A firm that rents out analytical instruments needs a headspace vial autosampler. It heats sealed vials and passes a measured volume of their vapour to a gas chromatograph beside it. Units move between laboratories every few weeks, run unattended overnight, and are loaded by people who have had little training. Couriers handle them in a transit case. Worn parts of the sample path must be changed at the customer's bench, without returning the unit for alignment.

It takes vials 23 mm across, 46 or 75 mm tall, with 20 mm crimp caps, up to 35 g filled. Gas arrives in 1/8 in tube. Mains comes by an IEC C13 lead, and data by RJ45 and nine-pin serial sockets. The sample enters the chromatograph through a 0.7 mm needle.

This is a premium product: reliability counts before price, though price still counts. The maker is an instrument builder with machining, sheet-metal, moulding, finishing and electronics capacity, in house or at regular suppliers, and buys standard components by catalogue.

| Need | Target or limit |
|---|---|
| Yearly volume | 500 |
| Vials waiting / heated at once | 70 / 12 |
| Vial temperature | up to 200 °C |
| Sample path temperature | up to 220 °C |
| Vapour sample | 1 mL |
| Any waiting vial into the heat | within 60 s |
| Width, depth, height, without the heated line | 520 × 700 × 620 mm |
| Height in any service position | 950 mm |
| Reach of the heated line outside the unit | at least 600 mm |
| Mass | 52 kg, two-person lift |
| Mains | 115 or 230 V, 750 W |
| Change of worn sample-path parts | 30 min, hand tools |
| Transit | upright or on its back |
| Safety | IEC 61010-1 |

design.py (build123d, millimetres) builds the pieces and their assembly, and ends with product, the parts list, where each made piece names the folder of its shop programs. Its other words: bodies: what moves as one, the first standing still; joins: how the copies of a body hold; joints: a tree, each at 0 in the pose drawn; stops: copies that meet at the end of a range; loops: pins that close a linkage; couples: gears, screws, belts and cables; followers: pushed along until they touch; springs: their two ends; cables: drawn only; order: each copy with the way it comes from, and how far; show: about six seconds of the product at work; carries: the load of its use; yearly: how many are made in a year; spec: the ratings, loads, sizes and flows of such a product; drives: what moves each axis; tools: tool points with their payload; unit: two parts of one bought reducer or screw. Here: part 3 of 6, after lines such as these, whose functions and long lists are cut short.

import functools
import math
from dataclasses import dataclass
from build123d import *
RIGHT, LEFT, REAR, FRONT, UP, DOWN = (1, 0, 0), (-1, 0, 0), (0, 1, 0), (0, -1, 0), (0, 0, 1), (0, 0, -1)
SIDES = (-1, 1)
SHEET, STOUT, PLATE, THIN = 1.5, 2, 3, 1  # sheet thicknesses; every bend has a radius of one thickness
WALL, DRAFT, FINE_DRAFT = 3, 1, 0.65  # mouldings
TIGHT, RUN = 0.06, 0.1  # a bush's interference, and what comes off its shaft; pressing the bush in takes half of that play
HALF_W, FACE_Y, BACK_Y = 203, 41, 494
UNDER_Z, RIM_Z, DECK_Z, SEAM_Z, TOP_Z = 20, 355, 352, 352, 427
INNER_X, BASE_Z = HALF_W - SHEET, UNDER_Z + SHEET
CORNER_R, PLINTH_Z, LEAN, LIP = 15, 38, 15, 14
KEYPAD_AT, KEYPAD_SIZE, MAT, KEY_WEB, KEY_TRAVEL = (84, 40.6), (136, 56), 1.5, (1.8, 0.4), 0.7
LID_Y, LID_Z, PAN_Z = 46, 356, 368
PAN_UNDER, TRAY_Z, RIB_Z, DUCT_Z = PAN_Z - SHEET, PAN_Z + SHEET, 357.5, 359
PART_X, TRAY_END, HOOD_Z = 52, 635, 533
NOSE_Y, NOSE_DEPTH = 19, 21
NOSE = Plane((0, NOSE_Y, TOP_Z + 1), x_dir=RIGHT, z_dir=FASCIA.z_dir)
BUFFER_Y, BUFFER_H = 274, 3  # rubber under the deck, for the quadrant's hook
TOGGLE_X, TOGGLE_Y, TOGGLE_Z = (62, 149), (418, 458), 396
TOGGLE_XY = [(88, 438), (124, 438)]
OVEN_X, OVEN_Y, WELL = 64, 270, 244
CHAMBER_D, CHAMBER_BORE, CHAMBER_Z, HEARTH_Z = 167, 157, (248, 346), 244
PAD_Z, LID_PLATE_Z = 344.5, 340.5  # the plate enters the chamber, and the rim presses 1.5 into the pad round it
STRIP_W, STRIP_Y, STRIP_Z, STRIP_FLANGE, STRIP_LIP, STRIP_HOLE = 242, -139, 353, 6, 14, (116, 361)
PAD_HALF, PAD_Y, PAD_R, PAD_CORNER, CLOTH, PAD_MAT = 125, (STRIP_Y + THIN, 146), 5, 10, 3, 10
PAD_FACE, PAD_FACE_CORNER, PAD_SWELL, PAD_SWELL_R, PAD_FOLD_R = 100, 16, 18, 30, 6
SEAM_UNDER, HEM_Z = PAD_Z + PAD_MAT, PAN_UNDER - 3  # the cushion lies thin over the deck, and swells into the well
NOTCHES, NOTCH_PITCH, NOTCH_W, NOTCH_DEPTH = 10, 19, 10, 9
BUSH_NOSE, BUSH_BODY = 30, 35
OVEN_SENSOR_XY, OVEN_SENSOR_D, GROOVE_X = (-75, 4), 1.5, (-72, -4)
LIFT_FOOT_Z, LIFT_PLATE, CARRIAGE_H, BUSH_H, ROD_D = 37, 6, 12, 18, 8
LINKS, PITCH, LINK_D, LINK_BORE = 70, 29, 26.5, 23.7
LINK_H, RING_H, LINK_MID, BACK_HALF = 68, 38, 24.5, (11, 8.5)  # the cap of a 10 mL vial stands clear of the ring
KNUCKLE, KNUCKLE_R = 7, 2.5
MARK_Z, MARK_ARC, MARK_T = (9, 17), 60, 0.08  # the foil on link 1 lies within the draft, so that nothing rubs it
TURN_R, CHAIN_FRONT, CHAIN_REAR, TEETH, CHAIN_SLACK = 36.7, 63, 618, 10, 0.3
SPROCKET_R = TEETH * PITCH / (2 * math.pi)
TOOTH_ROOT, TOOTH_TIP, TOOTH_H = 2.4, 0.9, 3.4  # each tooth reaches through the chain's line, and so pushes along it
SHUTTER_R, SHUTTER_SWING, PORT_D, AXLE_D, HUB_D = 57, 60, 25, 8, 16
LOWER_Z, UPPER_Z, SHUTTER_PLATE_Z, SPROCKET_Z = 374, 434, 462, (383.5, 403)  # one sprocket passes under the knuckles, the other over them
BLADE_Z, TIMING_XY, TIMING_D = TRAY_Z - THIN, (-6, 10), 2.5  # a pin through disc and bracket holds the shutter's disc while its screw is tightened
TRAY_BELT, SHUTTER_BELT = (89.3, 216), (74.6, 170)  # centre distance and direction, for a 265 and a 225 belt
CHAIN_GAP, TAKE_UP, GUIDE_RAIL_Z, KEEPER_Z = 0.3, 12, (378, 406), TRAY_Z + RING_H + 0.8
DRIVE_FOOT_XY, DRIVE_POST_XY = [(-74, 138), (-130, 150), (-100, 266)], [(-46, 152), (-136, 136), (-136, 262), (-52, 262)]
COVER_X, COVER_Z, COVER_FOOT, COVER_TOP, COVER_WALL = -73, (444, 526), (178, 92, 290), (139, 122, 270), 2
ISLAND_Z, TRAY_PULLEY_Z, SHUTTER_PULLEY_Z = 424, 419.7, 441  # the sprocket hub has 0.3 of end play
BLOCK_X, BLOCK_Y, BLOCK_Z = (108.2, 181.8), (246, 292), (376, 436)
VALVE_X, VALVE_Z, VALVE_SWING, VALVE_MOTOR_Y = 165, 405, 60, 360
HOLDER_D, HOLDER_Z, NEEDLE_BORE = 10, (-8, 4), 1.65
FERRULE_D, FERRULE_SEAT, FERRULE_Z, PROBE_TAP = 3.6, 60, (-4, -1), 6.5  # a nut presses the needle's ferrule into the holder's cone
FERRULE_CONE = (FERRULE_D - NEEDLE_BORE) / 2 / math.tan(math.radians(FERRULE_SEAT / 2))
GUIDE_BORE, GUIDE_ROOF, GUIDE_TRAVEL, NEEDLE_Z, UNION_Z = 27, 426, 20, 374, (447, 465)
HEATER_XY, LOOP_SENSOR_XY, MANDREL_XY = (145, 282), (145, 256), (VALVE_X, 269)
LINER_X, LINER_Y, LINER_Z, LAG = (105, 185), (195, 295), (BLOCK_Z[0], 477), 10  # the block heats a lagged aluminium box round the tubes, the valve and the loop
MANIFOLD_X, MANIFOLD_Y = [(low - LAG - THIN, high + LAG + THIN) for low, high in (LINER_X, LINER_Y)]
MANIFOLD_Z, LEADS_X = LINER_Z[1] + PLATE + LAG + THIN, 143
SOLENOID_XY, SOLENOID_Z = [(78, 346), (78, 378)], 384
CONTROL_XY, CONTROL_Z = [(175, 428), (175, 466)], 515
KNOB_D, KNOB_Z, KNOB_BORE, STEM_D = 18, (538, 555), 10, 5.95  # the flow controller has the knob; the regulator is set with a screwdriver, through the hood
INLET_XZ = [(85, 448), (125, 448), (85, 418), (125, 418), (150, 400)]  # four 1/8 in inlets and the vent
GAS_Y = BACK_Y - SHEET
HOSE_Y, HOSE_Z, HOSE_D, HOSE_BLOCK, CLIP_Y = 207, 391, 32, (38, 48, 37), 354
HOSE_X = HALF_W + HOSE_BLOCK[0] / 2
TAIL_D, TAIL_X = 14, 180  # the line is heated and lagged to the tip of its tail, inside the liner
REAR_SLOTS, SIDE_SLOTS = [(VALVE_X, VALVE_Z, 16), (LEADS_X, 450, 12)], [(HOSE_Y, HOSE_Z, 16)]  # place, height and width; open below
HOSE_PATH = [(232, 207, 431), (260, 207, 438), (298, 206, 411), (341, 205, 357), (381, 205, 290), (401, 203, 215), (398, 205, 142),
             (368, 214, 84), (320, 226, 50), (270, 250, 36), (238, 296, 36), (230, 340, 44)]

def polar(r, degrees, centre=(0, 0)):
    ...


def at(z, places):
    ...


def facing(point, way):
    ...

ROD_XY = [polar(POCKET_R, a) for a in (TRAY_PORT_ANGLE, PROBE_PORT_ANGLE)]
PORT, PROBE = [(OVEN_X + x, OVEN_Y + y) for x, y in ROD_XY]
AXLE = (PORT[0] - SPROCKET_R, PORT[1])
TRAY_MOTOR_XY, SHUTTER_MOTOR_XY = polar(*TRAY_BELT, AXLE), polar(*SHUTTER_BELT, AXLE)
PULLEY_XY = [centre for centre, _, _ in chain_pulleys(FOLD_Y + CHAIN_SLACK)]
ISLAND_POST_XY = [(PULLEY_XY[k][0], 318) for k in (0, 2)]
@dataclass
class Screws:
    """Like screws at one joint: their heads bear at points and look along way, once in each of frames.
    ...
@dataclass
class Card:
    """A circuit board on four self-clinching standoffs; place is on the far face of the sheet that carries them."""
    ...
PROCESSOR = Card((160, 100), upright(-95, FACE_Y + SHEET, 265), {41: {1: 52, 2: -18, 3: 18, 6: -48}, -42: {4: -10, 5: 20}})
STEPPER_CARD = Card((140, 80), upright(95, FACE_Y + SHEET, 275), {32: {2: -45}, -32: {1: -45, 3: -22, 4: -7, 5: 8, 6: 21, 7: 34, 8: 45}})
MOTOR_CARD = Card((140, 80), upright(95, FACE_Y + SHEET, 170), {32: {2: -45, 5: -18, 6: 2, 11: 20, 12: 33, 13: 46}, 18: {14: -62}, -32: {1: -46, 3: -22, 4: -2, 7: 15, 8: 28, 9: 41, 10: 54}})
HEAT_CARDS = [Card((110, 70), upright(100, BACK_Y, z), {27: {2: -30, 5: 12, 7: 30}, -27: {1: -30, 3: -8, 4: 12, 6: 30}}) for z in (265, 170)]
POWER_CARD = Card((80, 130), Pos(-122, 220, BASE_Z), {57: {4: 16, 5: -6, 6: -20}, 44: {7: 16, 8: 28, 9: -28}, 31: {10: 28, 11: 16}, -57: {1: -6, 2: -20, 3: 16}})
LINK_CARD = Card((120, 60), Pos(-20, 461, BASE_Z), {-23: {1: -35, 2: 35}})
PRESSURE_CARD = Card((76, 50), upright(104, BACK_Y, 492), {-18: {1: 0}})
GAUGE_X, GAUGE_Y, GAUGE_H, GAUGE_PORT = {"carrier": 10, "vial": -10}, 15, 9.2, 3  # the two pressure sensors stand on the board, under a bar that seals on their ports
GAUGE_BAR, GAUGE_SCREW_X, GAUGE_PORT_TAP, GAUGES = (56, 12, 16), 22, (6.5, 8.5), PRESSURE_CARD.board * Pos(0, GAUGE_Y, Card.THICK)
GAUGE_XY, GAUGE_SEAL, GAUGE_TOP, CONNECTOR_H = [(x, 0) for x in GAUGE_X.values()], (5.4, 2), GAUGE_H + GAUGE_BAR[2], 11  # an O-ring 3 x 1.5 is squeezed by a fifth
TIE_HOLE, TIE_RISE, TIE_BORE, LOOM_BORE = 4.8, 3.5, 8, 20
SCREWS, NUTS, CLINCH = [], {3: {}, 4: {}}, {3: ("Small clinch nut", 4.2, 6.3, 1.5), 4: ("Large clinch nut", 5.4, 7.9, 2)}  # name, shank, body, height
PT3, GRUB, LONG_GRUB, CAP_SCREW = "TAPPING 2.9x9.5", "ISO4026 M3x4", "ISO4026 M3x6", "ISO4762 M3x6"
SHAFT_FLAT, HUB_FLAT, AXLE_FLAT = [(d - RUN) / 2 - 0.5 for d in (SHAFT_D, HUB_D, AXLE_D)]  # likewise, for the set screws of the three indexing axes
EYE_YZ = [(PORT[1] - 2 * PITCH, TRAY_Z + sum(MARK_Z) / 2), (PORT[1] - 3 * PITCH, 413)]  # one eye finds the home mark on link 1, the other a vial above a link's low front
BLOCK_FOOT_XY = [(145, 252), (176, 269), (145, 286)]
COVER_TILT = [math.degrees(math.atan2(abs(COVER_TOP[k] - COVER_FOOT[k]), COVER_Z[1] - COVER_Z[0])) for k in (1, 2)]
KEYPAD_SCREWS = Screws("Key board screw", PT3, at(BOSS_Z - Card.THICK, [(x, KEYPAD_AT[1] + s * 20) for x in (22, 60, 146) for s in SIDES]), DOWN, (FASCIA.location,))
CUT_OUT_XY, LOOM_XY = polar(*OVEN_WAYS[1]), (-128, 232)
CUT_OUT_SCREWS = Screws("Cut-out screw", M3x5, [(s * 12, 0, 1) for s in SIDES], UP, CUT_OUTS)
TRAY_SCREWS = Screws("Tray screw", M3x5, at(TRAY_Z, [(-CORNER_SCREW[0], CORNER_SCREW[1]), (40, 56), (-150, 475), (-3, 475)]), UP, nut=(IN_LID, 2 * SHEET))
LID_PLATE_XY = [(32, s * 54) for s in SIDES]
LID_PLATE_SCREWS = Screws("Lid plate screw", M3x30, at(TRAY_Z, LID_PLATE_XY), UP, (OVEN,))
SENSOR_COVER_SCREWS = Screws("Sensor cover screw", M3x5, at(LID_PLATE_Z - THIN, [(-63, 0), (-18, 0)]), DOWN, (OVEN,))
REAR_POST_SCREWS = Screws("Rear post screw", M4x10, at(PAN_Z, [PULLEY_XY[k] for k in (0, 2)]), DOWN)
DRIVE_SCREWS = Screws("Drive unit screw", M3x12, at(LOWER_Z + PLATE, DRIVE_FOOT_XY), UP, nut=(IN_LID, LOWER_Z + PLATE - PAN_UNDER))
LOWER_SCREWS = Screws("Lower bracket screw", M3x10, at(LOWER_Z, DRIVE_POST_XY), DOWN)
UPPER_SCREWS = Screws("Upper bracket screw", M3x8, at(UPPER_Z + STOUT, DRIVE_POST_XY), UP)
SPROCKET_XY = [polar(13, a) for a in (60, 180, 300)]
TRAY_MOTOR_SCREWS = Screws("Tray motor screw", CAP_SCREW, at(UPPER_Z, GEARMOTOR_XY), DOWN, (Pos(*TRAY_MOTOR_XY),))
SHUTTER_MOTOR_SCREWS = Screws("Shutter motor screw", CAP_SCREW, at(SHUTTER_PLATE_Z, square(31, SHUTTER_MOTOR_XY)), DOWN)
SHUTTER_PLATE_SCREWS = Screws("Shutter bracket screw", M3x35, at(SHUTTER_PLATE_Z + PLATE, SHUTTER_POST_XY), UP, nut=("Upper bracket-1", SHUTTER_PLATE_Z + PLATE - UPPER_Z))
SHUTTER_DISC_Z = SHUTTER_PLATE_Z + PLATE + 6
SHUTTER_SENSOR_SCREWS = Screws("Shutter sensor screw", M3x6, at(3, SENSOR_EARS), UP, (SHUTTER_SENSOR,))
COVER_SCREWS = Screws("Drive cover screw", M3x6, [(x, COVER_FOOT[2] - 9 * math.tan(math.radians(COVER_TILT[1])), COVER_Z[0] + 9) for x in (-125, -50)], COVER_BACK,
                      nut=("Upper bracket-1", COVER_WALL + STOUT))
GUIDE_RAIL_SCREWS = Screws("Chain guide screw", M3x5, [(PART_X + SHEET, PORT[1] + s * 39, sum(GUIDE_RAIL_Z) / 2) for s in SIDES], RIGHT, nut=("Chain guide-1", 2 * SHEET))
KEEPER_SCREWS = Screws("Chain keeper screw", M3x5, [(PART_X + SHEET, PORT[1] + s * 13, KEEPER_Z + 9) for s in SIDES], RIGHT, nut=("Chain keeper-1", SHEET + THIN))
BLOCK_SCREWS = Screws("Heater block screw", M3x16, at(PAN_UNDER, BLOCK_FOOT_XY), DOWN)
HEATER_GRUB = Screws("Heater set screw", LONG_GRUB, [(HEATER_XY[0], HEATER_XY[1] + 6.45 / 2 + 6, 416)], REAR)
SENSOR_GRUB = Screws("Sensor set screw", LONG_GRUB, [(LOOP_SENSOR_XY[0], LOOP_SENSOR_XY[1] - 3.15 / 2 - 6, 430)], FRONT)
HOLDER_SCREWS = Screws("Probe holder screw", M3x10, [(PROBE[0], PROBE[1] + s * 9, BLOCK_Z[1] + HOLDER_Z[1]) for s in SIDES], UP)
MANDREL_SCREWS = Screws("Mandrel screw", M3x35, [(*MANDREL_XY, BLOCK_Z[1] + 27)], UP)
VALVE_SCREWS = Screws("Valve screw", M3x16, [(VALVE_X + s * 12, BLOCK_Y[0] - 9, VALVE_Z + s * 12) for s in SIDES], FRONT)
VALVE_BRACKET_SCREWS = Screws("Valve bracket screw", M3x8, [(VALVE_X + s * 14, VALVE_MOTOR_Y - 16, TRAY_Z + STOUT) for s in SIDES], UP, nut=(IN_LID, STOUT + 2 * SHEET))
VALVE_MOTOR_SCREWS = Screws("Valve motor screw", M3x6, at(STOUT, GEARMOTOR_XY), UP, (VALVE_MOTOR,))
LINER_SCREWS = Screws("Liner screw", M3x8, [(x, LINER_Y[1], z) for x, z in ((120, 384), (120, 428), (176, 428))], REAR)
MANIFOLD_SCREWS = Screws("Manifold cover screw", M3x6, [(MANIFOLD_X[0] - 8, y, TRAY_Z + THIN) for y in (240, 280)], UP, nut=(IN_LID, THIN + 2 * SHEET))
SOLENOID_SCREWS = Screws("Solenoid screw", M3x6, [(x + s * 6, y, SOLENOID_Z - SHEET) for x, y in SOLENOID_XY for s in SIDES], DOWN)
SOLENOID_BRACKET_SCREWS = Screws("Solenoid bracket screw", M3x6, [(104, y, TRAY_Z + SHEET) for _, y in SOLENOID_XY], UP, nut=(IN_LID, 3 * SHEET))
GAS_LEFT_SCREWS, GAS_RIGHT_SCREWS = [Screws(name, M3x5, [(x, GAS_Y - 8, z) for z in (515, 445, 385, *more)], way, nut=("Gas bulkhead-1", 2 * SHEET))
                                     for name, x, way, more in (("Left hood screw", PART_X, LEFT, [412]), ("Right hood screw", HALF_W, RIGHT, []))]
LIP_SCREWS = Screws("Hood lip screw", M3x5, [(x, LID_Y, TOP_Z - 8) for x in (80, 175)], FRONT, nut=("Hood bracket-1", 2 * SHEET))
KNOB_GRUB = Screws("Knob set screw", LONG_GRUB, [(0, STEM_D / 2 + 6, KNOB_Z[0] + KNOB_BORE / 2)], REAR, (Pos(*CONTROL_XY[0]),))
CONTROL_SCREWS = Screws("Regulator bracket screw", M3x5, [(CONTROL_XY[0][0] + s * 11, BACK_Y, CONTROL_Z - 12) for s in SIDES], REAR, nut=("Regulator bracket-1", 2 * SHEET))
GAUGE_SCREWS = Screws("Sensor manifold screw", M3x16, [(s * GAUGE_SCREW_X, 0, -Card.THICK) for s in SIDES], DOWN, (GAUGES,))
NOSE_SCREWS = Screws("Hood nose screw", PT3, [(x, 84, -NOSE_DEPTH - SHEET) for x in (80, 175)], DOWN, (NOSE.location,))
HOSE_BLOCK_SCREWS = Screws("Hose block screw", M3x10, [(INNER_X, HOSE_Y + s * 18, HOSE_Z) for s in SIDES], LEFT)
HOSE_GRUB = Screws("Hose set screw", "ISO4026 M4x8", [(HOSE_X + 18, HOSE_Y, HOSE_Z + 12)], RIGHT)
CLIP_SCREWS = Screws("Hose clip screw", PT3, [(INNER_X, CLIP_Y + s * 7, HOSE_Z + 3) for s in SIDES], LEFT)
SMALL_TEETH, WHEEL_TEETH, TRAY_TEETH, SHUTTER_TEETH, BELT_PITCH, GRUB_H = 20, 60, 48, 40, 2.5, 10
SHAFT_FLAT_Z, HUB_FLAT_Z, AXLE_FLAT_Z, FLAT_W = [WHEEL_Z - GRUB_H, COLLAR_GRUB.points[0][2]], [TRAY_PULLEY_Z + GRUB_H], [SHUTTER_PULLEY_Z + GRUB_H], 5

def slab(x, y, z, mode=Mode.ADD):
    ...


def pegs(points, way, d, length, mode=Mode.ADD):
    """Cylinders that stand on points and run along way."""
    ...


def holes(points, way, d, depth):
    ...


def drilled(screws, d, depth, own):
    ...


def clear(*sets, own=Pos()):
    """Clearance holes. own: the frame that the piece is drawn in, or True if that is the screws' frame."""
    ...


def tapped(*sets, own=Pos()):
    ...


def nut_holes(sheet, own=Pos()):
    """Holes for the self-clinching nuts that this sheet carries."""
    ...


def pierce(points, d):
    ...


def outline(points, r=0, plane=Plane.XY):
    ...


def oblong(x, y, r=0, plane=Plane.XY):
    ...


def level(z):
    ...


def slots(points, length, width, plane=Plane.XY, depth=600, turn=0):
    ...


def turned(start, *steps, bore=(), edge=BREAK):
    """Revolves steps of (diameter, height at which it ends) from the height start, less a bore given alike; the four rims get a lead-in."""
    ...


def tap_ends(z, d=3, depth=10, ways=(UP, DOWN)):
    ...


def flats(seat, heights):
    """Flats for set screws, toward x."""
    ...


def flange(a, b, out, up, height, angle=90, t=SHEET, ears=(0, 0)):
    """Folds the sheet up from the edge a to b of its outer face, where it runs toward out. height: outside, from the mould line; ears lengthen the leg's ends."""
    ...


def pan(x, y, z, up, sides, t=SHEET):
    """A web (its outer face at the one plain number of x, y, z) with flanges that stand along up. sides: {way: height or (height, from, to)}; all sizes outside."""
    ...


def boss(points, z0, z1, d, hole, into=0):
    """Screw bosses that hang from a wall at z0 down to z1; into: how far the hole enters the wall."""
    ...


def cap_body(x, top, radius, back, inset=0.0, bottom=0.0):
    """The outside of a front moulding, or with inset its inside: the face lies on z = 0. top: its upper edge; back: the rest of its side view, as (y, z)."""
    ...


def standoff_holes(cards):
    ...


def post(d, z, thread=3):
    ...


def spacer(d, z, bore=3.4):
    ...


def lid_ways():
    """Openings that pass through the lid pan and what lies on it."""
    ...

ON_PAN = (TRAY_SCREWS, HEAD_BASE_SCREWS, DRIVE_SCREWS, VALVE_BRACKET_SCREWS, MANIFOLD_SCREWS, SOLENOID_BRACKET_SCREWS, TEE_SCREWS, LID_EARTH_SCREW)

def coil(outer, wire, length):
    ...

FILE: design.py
def make_pad_strip():
    """The channel that takes the pad's front edge. The teeth between its notches are bent back, and welded to the lid pan."""
    with BuildPart() as p:
        notches = [NOTCH_PITCH * (k - (NOTCHES - 1) / 2) for k in range(NOTCHES)]
        pan((-STRIP_W / 2, STRIP_W / 2), STRIP_Y, (STRIP_Z, PAN_UNDER), REAR, {UP: STRIP_FLANGE, DOWN: STRIP_LIP}, THIN)
        slots([(x, PAN_UNDER) for x in notches], 2 * NOTCH_DEPTH, NOTCH_W, Plane.XZ.offset(-STRIP_Y), -STRIP_FLANGE, 90)
        holes([(s * STRIP_HOLE[0], STRIP_Y, STRIP_HOLE[1]) for s in SIDES], REAR, 2.5, THIN)  # for the thread that laces the cloth's corners on
    return p.part


PAD_WAYS = [(ROD_XY, BUSH_BODY + 0.5), (LID_PLATE_XY, 12), ([OVEN_SENSOR_XY], 6)]


def cushion(inset=0.0, top=HEM_Z):
    """The pad's outside, or with inset its shape under the cloth: a flat seam, and a swell under it."""
    seam, draw_in = SEAM_UNDER + inset, inset * math.tan(math.atan2(PAD_MAT, PAD_SWELL) / 2)
    square = lambda out, z: oblong(*[(-PAD_FACE - out, PAD_FACE + out)] * 2, PAD_FACE_CORNER + out, level(z)).face()
    with BuildPart() as body:
        extrude(oblong((inset - PAD_HALF, PAD_HALF - inset), (PAD_Y[0] + inset, PAD_Y[1] - inset), PAD_CORNER - inset, level(seam)), top - seam)
        fillet(body.edges().group_by(Axis.Z)[0], PAD_R - inset)
        loft([square(-draw_in, PAD_Z + inset), square(PAD_SWELL - draw_in, seam)], ruled=True)
        fillet(body.faces().filter_by(Plane.XY).sort_by(Axis.Z)[1].inner_wires()[0].edges(), PAD_FOLD_R + inset)
        fillet(body.faces().sort_by(Axis.Z)[0].edges(), PAD_SWELL_R - inset)
    return body.part


def make_pad_cloth():
    with BuildPart() as p:
        add(cushion())
        add(cushion(CLOTH, PAN_UNDER), mode=Mode.SUBTRACT)
        for places, d in PAD_WAYS:
            pierce(places, d)
        fillet([e for e in p.edges() if e.is_closed and e.center().Z > PAD_Z + 1], CLOTH - 0.2)  # the cloth is drawn out round each hole
    return p.part


def make_pad_filling():
    with BuildPart() as p:
        extrude(oblong((CLOTH - PAD_HALF, PAD_HALF - CLOTH), (PAD_Y[0] + CLOTH, PAD_Y[1] - CLOTH), PAD_CORNER - CLOTH, level(SEAM_UNDER + CLOTH)), PAN_UNDER - SEAM_UNDER - CLOTH)
        for places, d in PAD_WAYS[:2] + [([(AXLE[0] - OVEN_X, AXLE[1] - OVEN_Y)], 12)]:
            pierce(places, d)
        slots([(OVEN_SENSOR_XY[0], PAD_Y[1])], 2 * (PAD_Y[1] - OVEN_SENSOR_XY[1] + 4), 8, turn=90)  # for the oven sensor's lead
    return p.part


def make_pad_wadding():  # it fills the swell, and backs the cloth at the chamber's rim
    with BuildPart() as p:
        extrude(oblong(*[(-PAD_FACE, PAD_FACE)] * 2, PAD_FACE_CORNER, level(PAD_Z + CLOTH)), PAD_MAT)
        for places, d in PAD_WAYS:
            pierce(places, d)
    return p.part


def make_oven_lid_plate():
    with BuildPart() as p:
        x, y = OVEN_SENSOR_XY
        turned(LID_PLATE_Z, (CHAMBER_BORE - 2, PAD_Z), edge=0)
        pierce(ROD_XY, BUSH_NOSE + 0.2)
        slots([(x - 2, y)], 14, 4)
        slots([(sum(GROOVE_X) / 2, y)], GROOVE_X[1] - GROOVE_X[0] + OVEN_SENSOR_D, OVEN_SENSOR_D, level(LID_PLATE_Z), OVEN_SENSOR_D)  # under the sensor cover
        tapped(LID_PLATE_SCREWS, SENSOR_COVER_SCREWS, own=True)
    return p.part


def make_sensor_cover():
    with BuildPart() as p:
        extrude(oblong((-71, -9), (-12, 12), 1, level(LID_PLATE_Z - THIN)), THIN)
        clear(SENSOR_COVER_SCREWS, own=True)
    return p.part


def port_bush(top):
    with BuildPart() as p:
        turned(LID_PLATE_Z - 3, (BUSH_NOSE, PAD_Z), (BUSH_BODY, PAN_UNDER), (BUSH_NOSE, top), bore=[(PORT_D, top)], edge=0.5)
    return p.part


def make_tray_port_bush():
    return port_bush(BLADE_Z - 0.1)


def make_probe_port_bush():
    return port_bush(BLOCK_Z[0])


# Tray

def make_tray():
    with BuildPart() as p:
        high = TOP_Z - PAN_Z
        pan((-HALF_W, PART_X), (LID_Y, TRAY_END), PAN_Z, UP, {LEFT: high, FRONT: high, REAR: high, RIGHT: (high, BACK_Y + 2, TRAY_END - 2 * SHEET)})
        lid_ways()
        pierce([AXLE], 2 * SHUTTER_R + 0.8)
        clear(TRAY_SCREWS, DRIVE_SCREWS, REAR_POST_SCREWS)
    return p.part


KNUCKLE_HOLES = {1: 2, -1: 2.2}  # the coiled pin grips the upper knuckle, and is free in the lower

LINK_SLOPE = math.tan(math.radians(FINE_DRAFT))


def link_back(inner, outer):
    """The link's tall back, between two radii at the parting. It leans out with the bore's draft, and keeps its thickness."""
    lean = (LINK_H - LINK_MID) * LINK_SLOPE
    with BuildPart(mode=Mode.PRIVATE) as p:
        revolve(outline([(inner, LINK_MID), (outer, LINK_MID), (outer + lean, LINK_H), (inner + lean, LINK_H)], plane=Plane.XZ), Axis.Z)
        side = list(zip(BACK_HALF, (LINK_MID, LINK_H)))
        extrude(outline(side + [(-x, z) for x, z in side[::-1]], plane=Plane.XZ), 2 * outer, dir=REAR, mode=Mode.INTERSECT)
    return p.part


def make_vial_link():
    """The chain runs along x, with the tall back toward the middle of the loop. The mould parts at LINK_MID."""
    base = (Align.CENTER, Align.CENTER, Align.MIN)
    with BuildPart() as p:
        ends = [(z, abs(z - LINK_MID) * LINK_SLOPE) for z in (0, LINK_MID, RING_H)]
        heel = [(LINK_D / 2 - ends[0][1] - 0.25, 0), (LINK_D / 2 - (LINK_MID - 0.5) * LINK_SLOPE, 0.5)]  # rides over the shutter's edge
        revolve(outline(heel + [(LINK_D / 2 - e, z) for z, e in ends[1:]] + [(LINK_BORE / 2 + e, z) for z, e in ends[::-1]], plane=Plane.XZ), Axis.Z)
        add(link_back(LINK_BORE / 2, LINK_D / 2))
        for s, pin in KNUCKLE_HOLES.items():
            gap = [(w * (KNUCKLE_R + 0.2 + h * LINK_SLOPE), LINK_MID + s * h) for w, h in ((-1, 0), (1, 0), (1, 40), (-1, 40))]
            extrude(outline(gap, plane=Plane.YZ), 20, dir=(-s, 0, 0), mode=Mode.SUBTRACT)
            with Locations(facing((s * PITCH / 2, 0, LINK_MID), (0, 0, s))):
                Cone(KNUCKLE_R, KNUCKLE_R - KNUCKLE * LINK_SLOPE, KNUCKLE, align=base)
                Cylinder(pin / 2, KNUCKLE, align=base, mode=Mode.SUBTRACT)
        with Locations((PITCH / 2, 0, LINK_MID + KNUCKLE - 0.3)):
            Cone(KNUCKLE_HOLES[1] / 2, KNUCKLE_HOLES[1] / 2 + 0.3, 0.3, align=base, mode=Mode.SUBTRACT)  # leads the pin in
    return p.part


def grooves(heights, shaft=AXLE_D):
    """Grooves for DIN 6799 clips of size 6."""
    for z in heights:
        revolve(oblong((3, shaft), (z - 0.025, z + 0.725), plane=Plane.XZ), Axis.Z, mode=Mode.SUBTRACT)


PULLEY_Z = (TRAY_Z + 1.5, 400)
AXLE_CLIP_Z = (SHUTTER_PLATE_Z - 1.3, SHUTTER_PLATE_Z + PLATE + 2.1)  # 0.6 of float each way: the shutter stands on its bush


def make_pulley_post():
    with BuildPart() as p:
        turned(TRAY_Z, (12, PULLEY_Z[0]), (7.9, ISLAND_Z))
        grooves([PULLEY_Z[1] + 0.2])
        tap_ends([TRAY_Z], 4, 10.5)
        tap_ends([ISLAND_Z], 3, 6.5, [DOWN])
    return p.part


def make_island_post():
    with BuildPart() as p:
        turned(TRAY_Z, (10, ISLAND_Z))
        tap_ends([TRAY_Z], 4, 10.5)
        tap_ends([ISLAND_Z], 3, 6.5, [DOWN])
    return p.part


def make_chain_pulley():
    with BuildPart() as p:
        turned(PULLEY_Z[0], (2 * math.sqrt(TURN_R ** 2 - (PITCH / 2) ** 2) - LINK_D - 0.2, PULLEY_Z[1]), bore=[(8, PULLEY_Z[1])])
    return p.part


def make_island_cover():
    with BuildPart() as p:
        y = (ISLAND_POST_XY[0][1], PULLEY_XY[0][1])
        with BuildSketch(level(ISLAND_Z)):
            with Locations((0, sum(y) / 2)):
                SlotCenterToCenter(y[1] - y[0], 39, rotation=90)
        extrude(amount=PLATE)
        pierce([(0, v) for v in y], 3.4)
    return p.part


def make_shutter():
    with BuildPart() as p:
        turned(BLADE_Z, (2 * SHUTTER_R, TRAY_Z), bore=[(5, TRAY_Z)], edge=0)
        with BuildSketch():  # midway, the rod rises through this slot and takes the vial before the shutter lets it go
            SlotArc(Edge.make_three_point_arc(*[polar(SPROCKET_R, -SHUTTER_SWING * k) for k in (0.5, 0.75, 1)]), ROD_D + 4)
        extrude(amount=TRAY_Z, mode=Mode.SUBTRACT)
        slots([polar(SPROCKET_R + PORT_D / 2, -SHUTTER_SWING)], 2 * PORT_D, PORT_D, turn=-SHUTTER_SWING)
    return p.part


def make_shutter_axle():
    with BuildPart() as p:
        turned(PAN_Z - 4, (5 - RUN, TRAY_Z), (AXLE_D - RUN, SHUTTER_DISC_Z))
        grooves(AXLE_CLIP_Z)
        flats(AXLE_FLAT, AXLE_FLAT_Z)
        tap_ends([SHUTTER_DISC_Z], 3, 6, [DOWN])
    return p.part


def make_shutter_bush():  # its flange holds the blade off the lid pan's paint
    with BuildPart() as p:
        turned(PAN_Z - 4, (9 + TIGHT, PAN_Z), (13, BLADE_Z), bore=[(5, BLADE_Z)], edge=0.2)
    return p.part


def make_shutter_disc():
    with BuildPart() as p:
        turned(SHUTTER_DISC_Z, (36, SHUTTER_DISC_Z + THIN), bore=[(3.4, SHUTTER_DISC_Z + THIN)], edge=0)
        for a, width in ((0, 1.6), (SHUTTER_SWING / 2, 2.4), (SHUTTER_SWING, 3.2)):  # shut, midway and open are told apart by their widths
            slots([polar(18, 240 - a)], 12, width, turn=240 - a)
        pierce([TIMING_XY], TIMING_D)
    return p.part


def make_sprocket():
    with BuildPart() as p:
        flank = [(-2, TOOTH_ROOT / 2), (0.4, TOOTH_ROOT / 2), (TOOTH_H, TOOTH_TIP / 2)]
        tooth = outline([(u, -v) for u, v in flank] + flank[::-1], 0.4)
        with BuildSketch():
            Circle(SPROCKET_R - 1)
            with PolarLocations(SPROCKET_R, TEETH, 180 / TEETH):
                add(tooth)
            with PolarLocations(SPROCKET_R, TEETH):
                Circle(LINK_D / 2 + 0.15, mode=Mode.SUBTRACT)
        extrude(amount=STOUT)
        pierce([(0, 0)], 19.2)
        pierce(SPROCKET_XY, 3.4)
    return p.part


def make_sprocket_hub():
    with BuildPart() as p:
        top = UPPER_Z + PLATE
        turned(LOWER_Z, (HUB_D - RUN, LOWER_Z + PLATE + 1.5), (19, SPROCKET_Z[0] + STOUT), (32, SPROCKET_Z[1]), (19, TRAY_PULLEY_Z), (HUB_D - RUN, top), bore=[(AXLE_D + 1, top)])
        pierce(SPROCKET_XY, 3)
        flats(HUB_FLAT, HUB_FLAT_Z)
    return p.part


def flanged_bush(bore):
    with BuildPart() as p:
        turned(-PLATE, (bore + 4 + TIGHT, 0), (bore + 7, 1.5), bore=[(bore, 1.5)], edge=0.3)
    return p.part


def make_hub_bush():
    return flanged_bush(HUB_D)


def make_axle_bush():
    return flanged_bush(AXLE_D)


def nose(x, tip, half):
    return [(x, AXLE[1] - half - 22), (tip, AXLE[1] - half), (tip, AXLE[1] + half), (x, AXLE[1] + half + 22)]


def make_chain_guide():
    with BuildPart() as p:
        with BuildSketch(level(GUIDE_RAIL_Z[0])):
            with BuildLine():
                half = [(PORT[0] + LINK_D / 2 + CHAIN_GAP + SHEET / 2, 22), (PART_X - SHEET / 2, 31), (PART_X - SHEET / 2, 45)]
                FilletPolyline(*[(x, PORT[1] - y) for x, y in half[::-1]], *[(x, PORT[1] + y) for x, y in half], radius=1.5 * SHEET)
            trace(line_width=SHEET)
        extrude(amount=GUIDE_RAIL_Z[1] - GUIDE_RAIL_Z[0], dir=UP)
        nut_holes("Chain guide")
    return p.part


def make_chain_keeper():  # its lip lies over the link's ring at the port, so that a rising vial can't lift the chain
    with BuildPart() as p:
        pan(PART_X, (PORT[1] - 20, PORT[1] + 20), (KEEPER_Z, KEEPER_Z + 15), LEFT, {DOWN: PART_X - PORT[0] - LINK_BORE / 2 - 0.15}, THIN)
        nut_holes("Chain keeper")
    return p.part


def make_lower_bracket():
    with BuildPart() as p:
        extrude(outline([(-144, 129), (-38, 129), *nose(-38, PORT[0] - LINK_D / 2 - CHAIN_GAP, 26), (-38, 273), (-144, 273)], 4, level(LOWER_Z)), PLATE)
        pierce([AXLE], HUB_D + 4)
        clear(DRIVE_SCREWS, LOWER_SCREWS)
    return p.part


def motor_slots(screws, centre, spigot, turn):
    """The motor slides 1 each way to tension its belt."""
    slots([tuple(place.position)[:2] for place in screws.places], 5.4, 3.4, turn=turn)
    slots([centre], spigot + 2, spigot, turn=turn)


def make_upper_bracket():
    with BuildPart() as p:
        edges = []
        for s, y, tilt, play in ((-1, COVER_FOOT[1], COVER_TILT[0], 0.3), (1, COVER_FOOT[2], COVER_TILT[1], 0)):
            a = math.radians(tilt)
            edges.append(y + s * ((COVER_Z[0] - UPPER_Z) * math.tan(a) - COVER_WALL / math.cos(a) - 2 * STOUT * math.tan(math.pi / 4 + a / 2) - play))
            flange((-144, edges[-1], UPPER_Z), (-30, edges[-1], UPPER_Z), (0, s, 0), UP, 28, 90 + tilt, STOUT)
        extrude(outline([(-144, edges[0]), (-30, edges[0]), *nose(-30, AXLE[0] + 16, 12), (-30, edges[1]), (-144, edges[1])], plane=level(UPPER_Z)), STOUT, dir=UP)
        pierce([AXLE], HUB_D + 4)
        motor_slots(TRAY_MOTOR_SCREWS, TRAY_MOTOR_XY, 12.3, TRAY_BELT[1])
        pierce([LOOM_XY], 18)
        pierce(DRIVE_FOOT_XY, 9)
        clear(UPPER_SCREWS)
        nut_holes("Upper bracket")
    return p.part


def make_shutter_bracket():
    with BuildPart() as p:
        extrude(oblong((-118, 4), (186.5, 258), 6, level(SHUTTER_PLATE_Z)), PLATE)
        pierce([AXLE], AXLE_D + 4)
        pierce([(AXLE[0] + TIMING_XY[0], AXLE[1] + TIMING_XY[1])], TIMING_D)
        motor_slots(SHUTTER_MOTOR_SCREWS, SHUTTER_MOTOR_XY, 22.3, SHUTTER_BELT[1])
        clear(SHUTTER_PLATE_SCREWS)
        tapped(SHUTTER_SENSOR_SCREWS)
    return p.part


def make_drive_foot():
    return spacer(8, (TRAY_Z, LOWER_Z))


def make_drive_post():
    return post(8, (LOWER_Z + PLATE, UPPER_Z))


def make_shutter_spacer():
    return spacer(8, (UPPER_Z + STOUT, SHUTTER_PLATE_Z))


def cover_body(inset=0.0, below=0.0):
    rise = COVER_Z[1] - COVER_Z[0]
    with BuildPart() as body:
        faces = []
        for z in (COVER_Z[0] - below, COVER_Z[1] - inset):
            slopes = [(top - foot) / rise * k for foot, top, k in zip(COVER_FOOT, COVER_TOP, (0.5, 1, 1))]
            half, front, rear = [foot * k + m * (z - COVER_Z[0]) + math.copysign(inset * math.hypot(1, m), m) for foot, m, k in zip(COVER_FOOT, slopes, (0.5, 1, 1))]
            faces.append(oblong((COVER_X - half, COVER_X + half), (front, rear), plane=level(z)).face())
        loft(faces, ruled=True)
        fillet([e for e in body.edges() if e.center().Z > COVER_Z[0] + 1], 7 - inset)
    return body.part


def make_drive_cover():
    with BuildPart() as p:
        add(cover_body())
        add(cover_body(COVER_WALL, 1), mode=Mode.SUBTRACT)
        clear(COVER_SCREWS)
    return p.part


# Pneumatics

def make_pneumatics_base():
    with BuildPart() as p:
        pan((PART_X, HALF_W), (LID_Y, BACK_Y), PAN_Z, UP, {way: TOP_Z - PAN_Z for way in (LEFT, RIGHT, FRONT)})
        lid_ways()
        clear(*ON_PAN, GAS_LEFT_SCREWS, GAS_RIGHT_SCREWS, HOSE_BLOCK_SCREWS, CLIP_SCREWS, GUIDE_RAIL_SCREWS, KEEPER_SCREWS, LIP_SCREWS)
        nut_holes("Pneumatics base")
        holes([(PART_X, y, z) for y, z in EYE_YZ], RIGHT, 5.5, SHEET)
        holes([(INNER_X, HOSE_Y, HOSE_Z)], RIGHT, TAIL_D + 2, SHEET)
    return p.part


def make_hood():
    with BuildPart() as p:
        back = lambda z: NOSE_Y + (z - NOSE.origin.Z) * math.tan(math.radians(LEAN)) + NOSE_DEPTH / math.cos(math.radians(LEAN))
        front, foot = back(HOOD_Z) + 2 * SHEET * math.tan(math.radians(45 - LEAN / 2)), TOP_Z + 0.3
        pan((PART_X, HALF_W), (front, BACK_Y), HOOD_Z, DOWN, {LEFT: HOOD_Z - foot, RIGHT: HOOD_Z - foot})
        flange((PART_X + 6, front, HOOD_Z), (HALF_W - 6, front, HOOD_Z), FRONT, DOWN, 40, 90 - LEAN)
        for x in (PART_X, INNER_X):
            knee = HOOD_Z - 2 * SHEET
            extrude(outline([(front, foot), (front, knee), (back(knee), knee), (back(foot), foot)], plane=Plane.YZ.offset(x)), SHEET, dir=RIGHT)
        columns = range(205, 386, 45)
        slots([(y, 470 + 8.5 * k) for y in columns for k in range(7)], 30, 4, Plane.YZ.offset(INNER_X), SHEET)
        slots([(128 + 9 * k, y) for y in columns for k in range(-3, 4)], 30, 4, turn=90)
        pierce(CONTROL_XY, 9)
        clear(GAS_LEFT_SCREWS, GAS_RIGHT_SCREWS, NOSE_SCREWS)
    return p.part


def make_hood_bracket():
    with BuildPart() as p:
        top = TOP_Z + 19
        pan((PART_X + SHEET, INNER_X), LID_Y + SHEET, (TOP_Z - 15, top), REAR, {way: (14, TOP_Z + 2, top) for way in (LEFT, RIGHT)})
        nut_holes("Hood bracket")
    return p.part


def nose_body(inset=0.0):
    past = 5 * bool(inset)
    edge = lambda z, deep: ((z - NOSE.origin.Z + deep * math.sin(math.radians(LEAN))) / math.cos(math.radians(LEAN)), -deep)
    corners = [edge(HOOD_Z - inset, NOSE_DEPTH + past), edge(NOSE.origin.Z - past, NOSE_DEPTH + past), edge(NOSE.origin.Z - past, -1)]
    return cap_body((PART_X - 0.5, HALF_W + 0.5), edge(HOOD_Z - inset, -1), 6, corners, inset, edge(NOSE.origin.Z - past, -1)[0] + 0.01)


def make_hood_nose():
    with BuildPart() as p:
        add(nose_body())
        add(nose_body(WALL), mode=Mode.SUBTRACT)
        boss([xyz[:2] for xyz in NOSE_SCREWS.points], -WALL, -NOSE_DEPTH, 5.8, 2.3)
    return p.part


def make_gas_bulkhead():
    with BuildPart() as p:
        z = (TRAY_Z + 0.2, HOOD_Z - SHEET - 0.2)
        pan((PART_X + SHEET, INNER_X), BACK_Y, z, FRONT, {way: (16, z[0] + 4, z[1] - 4) for way in (LEFT, RIGHT)})
        holes([(x, GAS_Y, h) for x, h in INLET_XZ], REAR, 8.2, SHEET)
        standoff_holes([PRESSURE_CARD])
        nut_holes("Gas bulkhead")
        clear(CONTROL_SCREWS)
    return p.part


def make_regulator_bracket():
    with BuildPart() as p:
        x, y = CONTROL_XY[0]
        pan((x - 18, x + 18), (y - 18, GAS_Y), CONTROL_Z, DOWN, {REAR: 20})
        pierce(CONTROL_XY, 10.2)
        nut_holes("Regulator bracket")
    return p.part


def make_sensor_manifold():
    with BuildPart() as p:
        length, width, height = GAUGE_BAR
        extrude(oblong((-length / 2, length / 2), (-width / 2, width / 2), 2, level(GAUGE_H)), height)
        pierce(GAUGE_XY, GAUGE_PORT + 0.2)
        holes(at(GAUGE_H, GAUGE_XY), UP, *GAUGE_SEAL)
        for d, depth in zip((6, 5), GAUGE_PORT_TAP):  # M6, for the tube connectors
            holes(at(GAUGE_TOP, GAUGE_XY), DOWN, d, depth)
        tapped(GAUGE_SCREWS, own=True)
    return p.part


def make_manifold_spacer():
    return spacer(6, (0, GAUGE_H))


def make_knob():
    with BuildPart() as p:
        turned(KNOB_Z[0], (KNOB_D, KNOB_Z[1]), edge=1)
        holes([(0, 0, KNOB_Z[0])], UP, 6, KNOB_BORE + 1)
        holes([(0, 0, KNOB_GRUB.points[0][2])], REAR, 3, KNOB_D)
    return p.part


def make_toggle_box():
    with BuildPart() as p:
        pan(TOGGLE_X, TOGGLE_Y, TOGGLE_Z, DOWN, {way: TOGGLE_Z - TRAY_Z for way in (LEFT, RIGHT, FRONT, REAR)})
        pierce(TOGGLE_XY, 8.2)
    return p.part


def make_heater_block():
    with BuildPart() as p:
        low, top = BLOCK_Z
        extrude(oblong(BLOCK_X, BLOCK_Y, 3, level(low)), top - low)
        holes([(*PROBE, low)], UP, GUIDE_BORE, GUIDE_ROOF - low)
        pierce([PROBE], HOLDER_D)
        holes([(VALVE_X, BLOCK_Y[0], VALVE_Z)], REAR, 22, 60)
        holes([(*HEATER_XY, top)], DOWN, 6.5, 38)
        holes([(*LOOP_SENSOR_XY, top)], DOWN, 3.2, 22)
        for grub, centre in ((HEATER_GRUB, HEATER_XY), (SENSOR_GRUB, LOOP_SENSOR_XY)):
            holes([(*centre, grub.points[0][2])], grub.way, 3, 12)
        tapped(BLOCK_SCREWS, HOLDER_SCREWS, MANDREL_SCREWS, VALVE_SCREWS, CUT_OUT_SCREWS, LINER_SCREWS)
    return p.part


def make_probe_holder():
    with BuildPart() as p:
        low, top = HOLDER_Z
        turned(low, (HOLDER_D - 0.05, 0), (26, top), bore=[(NEEDLE_BORE, FERRULE_Z[0]), (5, top - PROBE_TAP), (6, top)], edge=0.3)
        with Locations((0, 0, FERRULE_Z[0])):
            Cone(NEEDLE_BORE / 2, FERRULE_D / 2, FERRULE_CONE, align=(Align.CENTER, Align.CENTER, Align.MAX), mode=Mode.SUBTRACT)
        pierce([(0, y - PROBE[1]) for _, y, _ in HOLDER_SCREWS.points], 3.4)
    return p.part


GUIDE_TOP = BLOCK_Z[0] + 8
GUIDE_SPRING = dict(outer=23, wire=1.6, length=GUIDE_ROOF - GUIDE_TOP)  # 13 to 26 N; under 400 MPa, since it works at 250 C


def make_needle_guide():
    with BuildPart() as p:
        turned(NEEDLE_Z - 3, (PORT_D - 0.6, BLOCK_Z[0]), (GUIDE_BORE - 0.15, GUIDE_TOP), (19, GUIDE_ROOF - GUIDE_TRAVEL), bore=[(2.5, GUIDE_ROOF - GUIDE_TRAVEL)])
    return p.part


def make_guide_spring():
    return coil(**GUIDE_SPRING)


def make_loop_mandrel():
    with BuildPart() as p:
        turned(0, (28, 27), bore=[(3.4, 27)])
    return p.part


def make_valve_bracket():
    with BuildPart() as p:
        pan((VALVE_X - 21, VALVE_X + 21), (VALVE_MOTOR_Y - 24, VALVE_MOTOR_Y), TRAY_Z, UP, {REAR: VALVE_Z + 30 - TRAY_Z}, STOUT)
        nut_holes("Valve bracket")
        holes([(VALVE_X, VALVE_MOTOR_Y, VALVE_Z)], FRONT, 13, STOUT)
        for screws in (VALVE_BRACKET_SCREWS, VALVE_MOTOR_SCREWS):  # wide, so that the motor lines up with the valve
            drilled(screws, 3.8, screws.length, Pos())
    return p.part


def open_slots(rows, plane, depth, less=0):
    """Slots that are open below, so that a wall drops over what passes through it."""
    for place, z, width in rows:
        slots([(place, z - 50)], 100 + width - less, width - less, plane, depth, 90)


def make_manifold_liner():  # rectangular tube 100 x 80 x 3
    with BuildPart() as p:
        slab(LINER_X, LINER_Y, LINER_Z)
        slab(*[(low + PLATE, high - PLATE) for low, high in (LINER_X, LINER_Y)], LINER_Z, Mode.SUBTRACT)
        open_slots(REAR_SLOTS, Plane.XZ.offset(-LINER_Y[1]), PLATE)
        open_slots(SIDE_SLOTS, Plane.YZ.offset(LINER_X[1] - PLATE), PLATE)
        drilled(LINER_SCREWS, 3.4, PLATE, Pos())
    return p.part


def make_liner_roof():
    with BuildPart() as p:
        extrude(oblong(*[(low + 1.5, high - 1.5) for low, high in (LINER_X, LINER_Y)], 1, level(LINER_Z[1])), PLATE)
    return p.part


def make_manifold_cover():
    with BuildPart() as p:
        walls = {way: MANIFOLD_Z - TRAY_Z - 2 * THIN for way in (LEFT, FRONT, REAR)}
        pan(MANIFOLD_X, MANIFOLD_Y, MANIFOLD_Z, DOWN, {**walls, RIGHT: MANIFOLD_Z - HOSE_Z - TAIL_D / 2 - 2}, THIN)  # the right wall ends above the line's tail
        flange(*[(MANIFOLD_X[0] + THIN, y, TRAY_Z + 2 * THIN) for y in (228, 292)], DOWN, LEFT, 15, t=THIN)
        open_slots(REAR_SLOTS, Plane.XZ.offset(-MANIFOLD_Y[1]), THIN)
        open_slots([(OVEN_Y + LID_PLATE_XY[0][1], TRAY_Z + 2 * THIN, 8)], Plane.YZ.offset(MANIFOLD_X[0]), THIN)  # over the lid plate's screw
        clear(MANIFOLD_SCREWS)
    return p.part


LAG_X, LAG_Y, LAG_Z = (MANIFOLD_X[0] + THIN, MANIFOLD_X[1] - THIN), (MANIFOLD_Y[0] + THIN, MANIFOLD_Y[1] - THIN), (TRAY_Z + 0.5, LINER_Z[1] + PLATE)


def make_manifold_insulation():
    with BuildPart() as p:
        extrude(oblong(LAG_X, LAG_Y, 3, level(LAG_Z[1])), LAG)
    return p.part


def lagging(span, rows=()):
    """A wall's mat, drawn flat with y upward; its slots close round what passes."""
    with BuildPart() as p:
        extrude(oblong(span, LAG_Z, 2), LAG)
        open_slots(rows, Plane.XY, LAG, 2)
    return p.part


def make_front_lagging():
    return lagging(LINER_X)


def make_rear_lagging():
    return lagging(LINER_X, REAR_SLOTS)


def make_left_lagging():
    return lagging(LAG_Y)


def make_right_lagging():
    return lagging(LAG_Y, SIDE_SLOTS)


def make_floor_lagging():
    with BuildPart() as p:
        extrude(oblong(LINER_X, LINER_Y, 2, level(TRAY_Z)), 6)
        pierce([PROBE], BUSH_NOSE + 0.2)
        pierce(BLOCK_FOOT_XY, 8.2)
    return p.part


def make_solenoid_bracket():
    with BuildPart() as p:
        y = (SOLENOID_XY[0][1] - 12, SOLENOID_XY[1][1] + 12)
        pan((66, 96), y, SOLENOID_Z, DOWN, {RIGHT: SOLENOID_Z - TRAY_Z - 2 * SHEET})
        flange(*[(96 - SHEET, v, TRAY_Z + 2 * SHEET) for v in y], DOWN, RIGHT, 16)
        clear(SOLENOID_SCREWS, SOLENOID_BRACKET_SCREWS)
    return p.part


HOSE_SEAT = Plane((HALF_W, HOSE_Y, HOSE_Z), x_dir=REAR, z_dir=RIGHT).location


def make_hose_block():
    with BuildPart() as p:
        length, d, flats = HOSE_BLOCK
        with BuildSketch():
            Circle(d / 2)
            Rectangle(d + 2, flats, mode=Mode.INTERSECT)
        extrude(amount=length)
        holes([(0, flats / 2, length / 2)], FRONT, 20, 12)
        slots([(0, 0)], length + TAIL_D + 2, TAIL_D + 2, Plane.XZ.offset(-flats / 2), flats / 2 + TAIL_D / 2 + 1, 90)  # the line's tail lies free in it
        holes([(0, HOSE_GRUB.points[0][2] - HOSE_Z, length)], DOWN, 4, 12)
        tapped(HOSE_BLOCK_SCREWS, own=HOSE_SEAT)
    return p.part


def make_hose_clip():
    with BuildPart() as p:
        centre = HALF_W + 40
        with BuildSketch(level(HOSE_Z - 3)):
            add(oblong((HALF_W, centre), (CLIP_Y - 12, CLIP_Y + 12)))
            with Locations((centre, CLIP_Y)):
                Circle(HOSE_D / 2 + 5)
                Circle(HOSE_D / 2 - 0.5, mode=Mode.SUBTRACT)
            with Locations((centre + 20, CLIP_Y)):
                Rectangle(40, HOSE_D - 6, mode=Mode.SUBTRACT)
                Rectangle(12, 60, mode=Mode.SUBTRACT)
        extrude(amount=12)
        holes(CLIP_SCREWS.points, RIGHT, 2.3, 12)
    return p.part


@functools.cache
def hose_line():
    return Edge.make_spline([Vector(p) for p in [(HOSE_X, HOSE_Y, HOSE_Z + HOSE_BLOCK[2] / 2), *HOSE_PATH]], [Vector(UP), Vector(0, 1, 0.2).normalized()], scale=False)


HOSE_END = facing(HOSE_PATH[-1], hose_line() % 1)
HOSE_PORT = (HOSE_END * Pos(0, 0, 30)).position
CAP_GRUB = Screws("Cap set screw", LONG_GRUB, [(15.95, 0, 7)], RIGHT, (HOSE_END,))


def make_hose_cap():
    with BuildPart() as p:
        turned(0, (HOSE_D + 2, 24), (14, 30), bore=[(20, 15), (10, 30)], edge=0.6)
        holes([(0, 0, CAP_GRUB.points[0][2])], RIGHT, 3, HOSE_D)
    return p.part


TUBE_D, TUBE_R = 1.6, 6  # 1/16 in capillary
VALVE_PORTS = [polar(7, 90 - 60 * k) for k in range(6)]
PROBE_TUBE = [(*PROBE, UNION_Z[1] - 5), (*PROBE, UNION_Z[1] + 8), (PROBE[0], 208, UNION_Z[1] + 8), (PROBE[0], 208, VALVE_Z + VALVE_PORTS[4][1]),
              *[(VALVE_X + VALVE_PORTS[4][0], y, VALVE_Z + VALVE_PORTS[4][1]) for y in (208, 229)]]


def make_probe_tube():
    with BuildPart() as p:
        with BuildLine() as path:
            FilletPolyline(*PROBE_TUBE, radius=TUBE_R)
        with BuildSketch(level(PROBE_TUBE[0][2])):
            with Locations(PROBE):
                Circle(TUBE_D / 2)
                Circle(0.4, mode=Mode.SUBTRACT)
        sweep(path=path.wire())
    return p.part


# Boards

def board(size, mounts, d=3.2):
    with BuildPart() as p:
        extrude(oblong((-size[0] / 2, size[0] / 2), (-size[1] / 2, size[1] / 2)), Card.THICK)
        pierce(mounts, d)
    return p.part


def make_processor_board():
    return board(PROCESSOR.size, PROCESSOR.holes)

def make_stepper_board():
    return board(STEPPER_CARD.size, STEPPER_CARD.holes)


def make_motor_board():
    return board(MOTOR_CARD.size, MOTOR_CARD.holes)


def make_heater_board():
    return board(HEAT_CARDS[0].size, HEAT_CARDS[0].holes)


def make_power_board():
    return board(POWER_CARD.size, POWER_CARD.holes)


LINK_PORTS = {"LAN": (-38, 20.8, 11.4), "RS-232": (-10, 25.1, 25), "REMOTE": (24, 25.1, 25)}  # RJ45 and D-sub 9: x, and the y and spacing of their pegs


def make_network_board():
    return board(LINK_CARD.size, LINK_CARD.holes + [(x + s * apart / 2, y) for x, y, apart in LINK_PORTS.values() for s in SIDES])


def make_pressure_board():
    return board(PRESSURE_CARD.size, PRESSURE_CARD.holes + [(s * GAUGE_SCREW_X, GAUGE_Y) for s in SIDES])


KEY_BOARD_HOLES = [(KEYPAD_AT[0] - x, y - KEYPAD_AT[1]) for x, y, _ in KEYPAD_SCREWS.points]  # its parts face the rear


def make_key_board():
    return board(KEYPAD_SIZE, KEY_BOARD_HOLES)


# Bought parts

def hexagon(z, across, height, centre=(0, 0), mode=Mode.ADD):
    extrude(outline([polar(across / math.sqrt(3), 60 * k, centre) for k in range(6)], plane=level(z)), height, dir=UP, mode=mode)


@functools.cache
def screw(size):
    kind, (d, length) = size.split()[0], map(float, size.split()[1].lstrip("M").split("x"))
    r, head, high = d / 2, *{3: (2.8, 2.4), 4: (4, 3.1), 2.9: (2.75, 2.4), 3.9: (3.7, 3.2)}[d]
    tip = [(0, -length), (0.3, -length), (r, 0.8 * d - length)] if kind == "TAPPING" else [(0, -length), (0.77 * r, -length), (r, 0.12 * d - length)]
    top = {"ISO4026": [(r, 0), (0, 0)], "ISO4762": [(r, 0), (2.75, 0), (2.75, 2.7), (2.5, d), (0, d)]}.get(kind, [(r, 0), (head, 0), (head, 0.45 * high), (0.58 * head, high), (0, high)])
    with BuildPart() as p:
        revolve(outline(tip + top, plane=Plane.XZ), Axis.Z)
        if kind in ("ISO4026", "ISO4762"):
            hexagon(top[-1][1] - 1.2, d / 2, 1.2, mode=Mode.SUBTRACT)
        else:
            for x, y in ((r, 0.12 * d), (0.12 * d, r)):
                slab((-x, x), (-y, y), (0.5 * high, high), Mode.SUBTRACT)
    return p.part


def fitted(screws):
    return [place * screw(screws.size) for place in screws.places]


@functools.cache
def round_part(start, *steps, bore=0, edge=0):
    with BuildPart() as p:
        turned(start, *steps, bore=[(bore, steps[-1][1])] if bore else (), edge=edge)
    return p.part


@functools.cache
def nut(d, across, height):
    with BuildPart() as p:
        hexagon(0, across, height)
        pierce([(0, 0)], d)
    return p.part


@functools.cache
def lock_nut(d, across, height, collar):
    with BuildPart() as p:
        hexagon(0, across, height)
        pegs([(0, 0, height)], UP, 0.9 * across, collar)
        pierce([(0, 0)], d)
    return p.part


def clinch_nuts(d):
    _, shank, body, height = CLINCH[d]
    return [place * round_part(-0.9, (shank, 0), (body, height), bore=d) for _, place in NUTS[d].values()]


@functools.cache
def grommet(length, width, lip=1.2):
    with BuildPart() as p:
        for grow, z, height, mode in ((0.08, 0, PLATE, Mode.ADD), (3, -lip, lip, Mode.ADD), (-2.6, -lip, lip + PLATE, Mode.SUBTRACT)):
            with BuildSketch(level(z)):
                SlotOverall(length + grow, width + grow)
            extrude(amount=height, mode=mode)
    return p.part


@functools.cache
def e_clip(groove=6, outer=12):
    with BuildPart() as p:
        turned(0, (outer, 0.7), bore=[(groove, 0.7)], edge=0)
        slab((0, outer), (0.4 - groove / 2, groove / 2 - 0.4), (0, 1), Mode.SUBTRACT)
    return p.part


@functools.cache
def cable_tie(bore, grip=0):
    """Drawn shut, on a split arrowhead for a sheet as thick as grip, or on a self-adhesive pad."""
    with BuildPart() as p:
        if grip:
            r = TIE_HOLE / 2
            revolve(outline([(0, -grip - 3), (r - 0.6, -grip - 3), (r + 0.35, -grip), (r - 0.05, -grip), (r - 0.05, 0), (5, 0), (5, 1.5), (0, 1.5)], plane=Plane.XZ), Axis.Z)
            slab((-1.1, 1.1), (-5, 5), (-grip - 3, 0), Mode.SUBTRACT)
        else:
            slab((-9.5, 9.5), (-9.5, 9.5), (0, 1.5))
        slab((-3, 3), (-3, 3), (1.5, TIE_RISE - 0.3))
        for d, mode in ((bore + 2, Mode.ADD), (bore, Mode.SUBTRACT)):
            pegs([(-2.3, 0, TIE_RISE + bore / 2)], RIGHT, d, 4.6, mode)
    return p.part


def buffer():
    with BuildPart() as p:
        Cone(4.2, 5, BUFFER_H, align=(Align.CENTER, Align.CENTER, Align.MAX))
    return p.part


def home_mark():
    """On the front of a link."""
    with BuildPart() as p:
        wall = [(LINK_D / 2 - (LINK_MID - z) * LINK_SLOPE, z) for z in MARK_Z]
        revolve(outline(wall + [(r + MARK_T, z) for r, z in wall[::-1]], plane=Plane.XZ.rotated((0, 0, -90 - MARK_ARC / 2))), Axis.Z, MARK_ARC)
    return p.part


def hot_label():
    """A warning triangle that stands upright for whoever opens the lid."""
    with BuildPart() as p:
        extrude(outline([polar(30 / math.sqrt(3), a) for a in (90, 210, 330)], 2), 0.1, dir=UP)
    return p.part


def lamp():
    with BuildPart() as p:
        revolve(outline([(0, 0), (1.9, 0), (1.9, 1), (1.5, 1), (1.5, 3.66), (1.06, 4.72), (0, 5.16)], plane=Plane.XZ), Axis.Z)
        for s in SIDES:
            slab((s, s * 1.5), (-0.25, 0.25), (-4, 0))
    return p.part


def ball_stud():
    with BuildPart() as p:
        revolve(outline([(0, -11), (0.3, -11), (2.4, -7), (2.4, 0), (4, 0), (4, 2.5), (2, 2.5), (2, 7), (2.6, 7.6), (2.6, 9.5), (1.2, 12), (0, 12)], plane=Plane.XZ), Axis.Z)
    return p.part


def lid_switch():
    with BuildPart() as p:
        extrude(oblong((-8, 8), (-8, 8), 1), -24)
        turned(0, (8, 9), edge=0)
        holes([(0, 0, 9)], DOWN, 4.1, 14)
    return p.part


def rubber_foot():
    with BuildPart() as p:
        revolve(outline([(5, 0), (14, 0), (17, BASE_Z), (2.2, BASE_Z), (2.2, BASE_Z - 7), (5, BASE_Z - 7)], plane=Plane.XZ), Axis.Z)
    return p.part


def pulley_r(teeth):
    return round(teeth * BELT_PITCH / (2 * math.pi) - 0.25, 2)


@functools.cache
def toothed_pulley(teeth, bore):
    with BuildPart() as p:
        d = 2 * pulley_r(teeth)
        turned(0, (d + 3, 0.75), (d, 6.75), (d + 3, 7.5), (bore + 8, 12.5), bore=[(bore, 12.5)], edge=0)
        holes([(0, 0, GRUB_H)], RIGHT, 3, 20)
    return p.part


def belt(teeth, distance):
    """From a pulley of so many teeth at the origin to a small one on x."""
    r = (pulley_r(teeth), pulley_r(SMALL_TEETH))
    a = math.degrees(math.acos((r[0] - r[1]) / distance))
    with BuildPart() as p:
        for grow, mode in ((1.3, Mode.ADD), (0, Mode.SUBTRACT)):
            arcs = [[polar(r[k] + grow, t, (k * distance, 0)) for t in (a, 180 - 180 * k, -a)] for k in (0, 1)]
            with BuildSketch(level(1.25)):
                with BuildLine():
                    for k in (0, 1):
                        ThreePointArc(*arcs[k])
                        Line(arcs[0][2 * k], arcs[1][2 * k])
                make_face()
            extrude(amount=5, mode=mode)
    return p.part


def toward(start, end, z):
    return Pos(*start, z) * Rot(0, 0, math.degrees(math.atan2(end[1] - start[1], end[0] - start[0])))
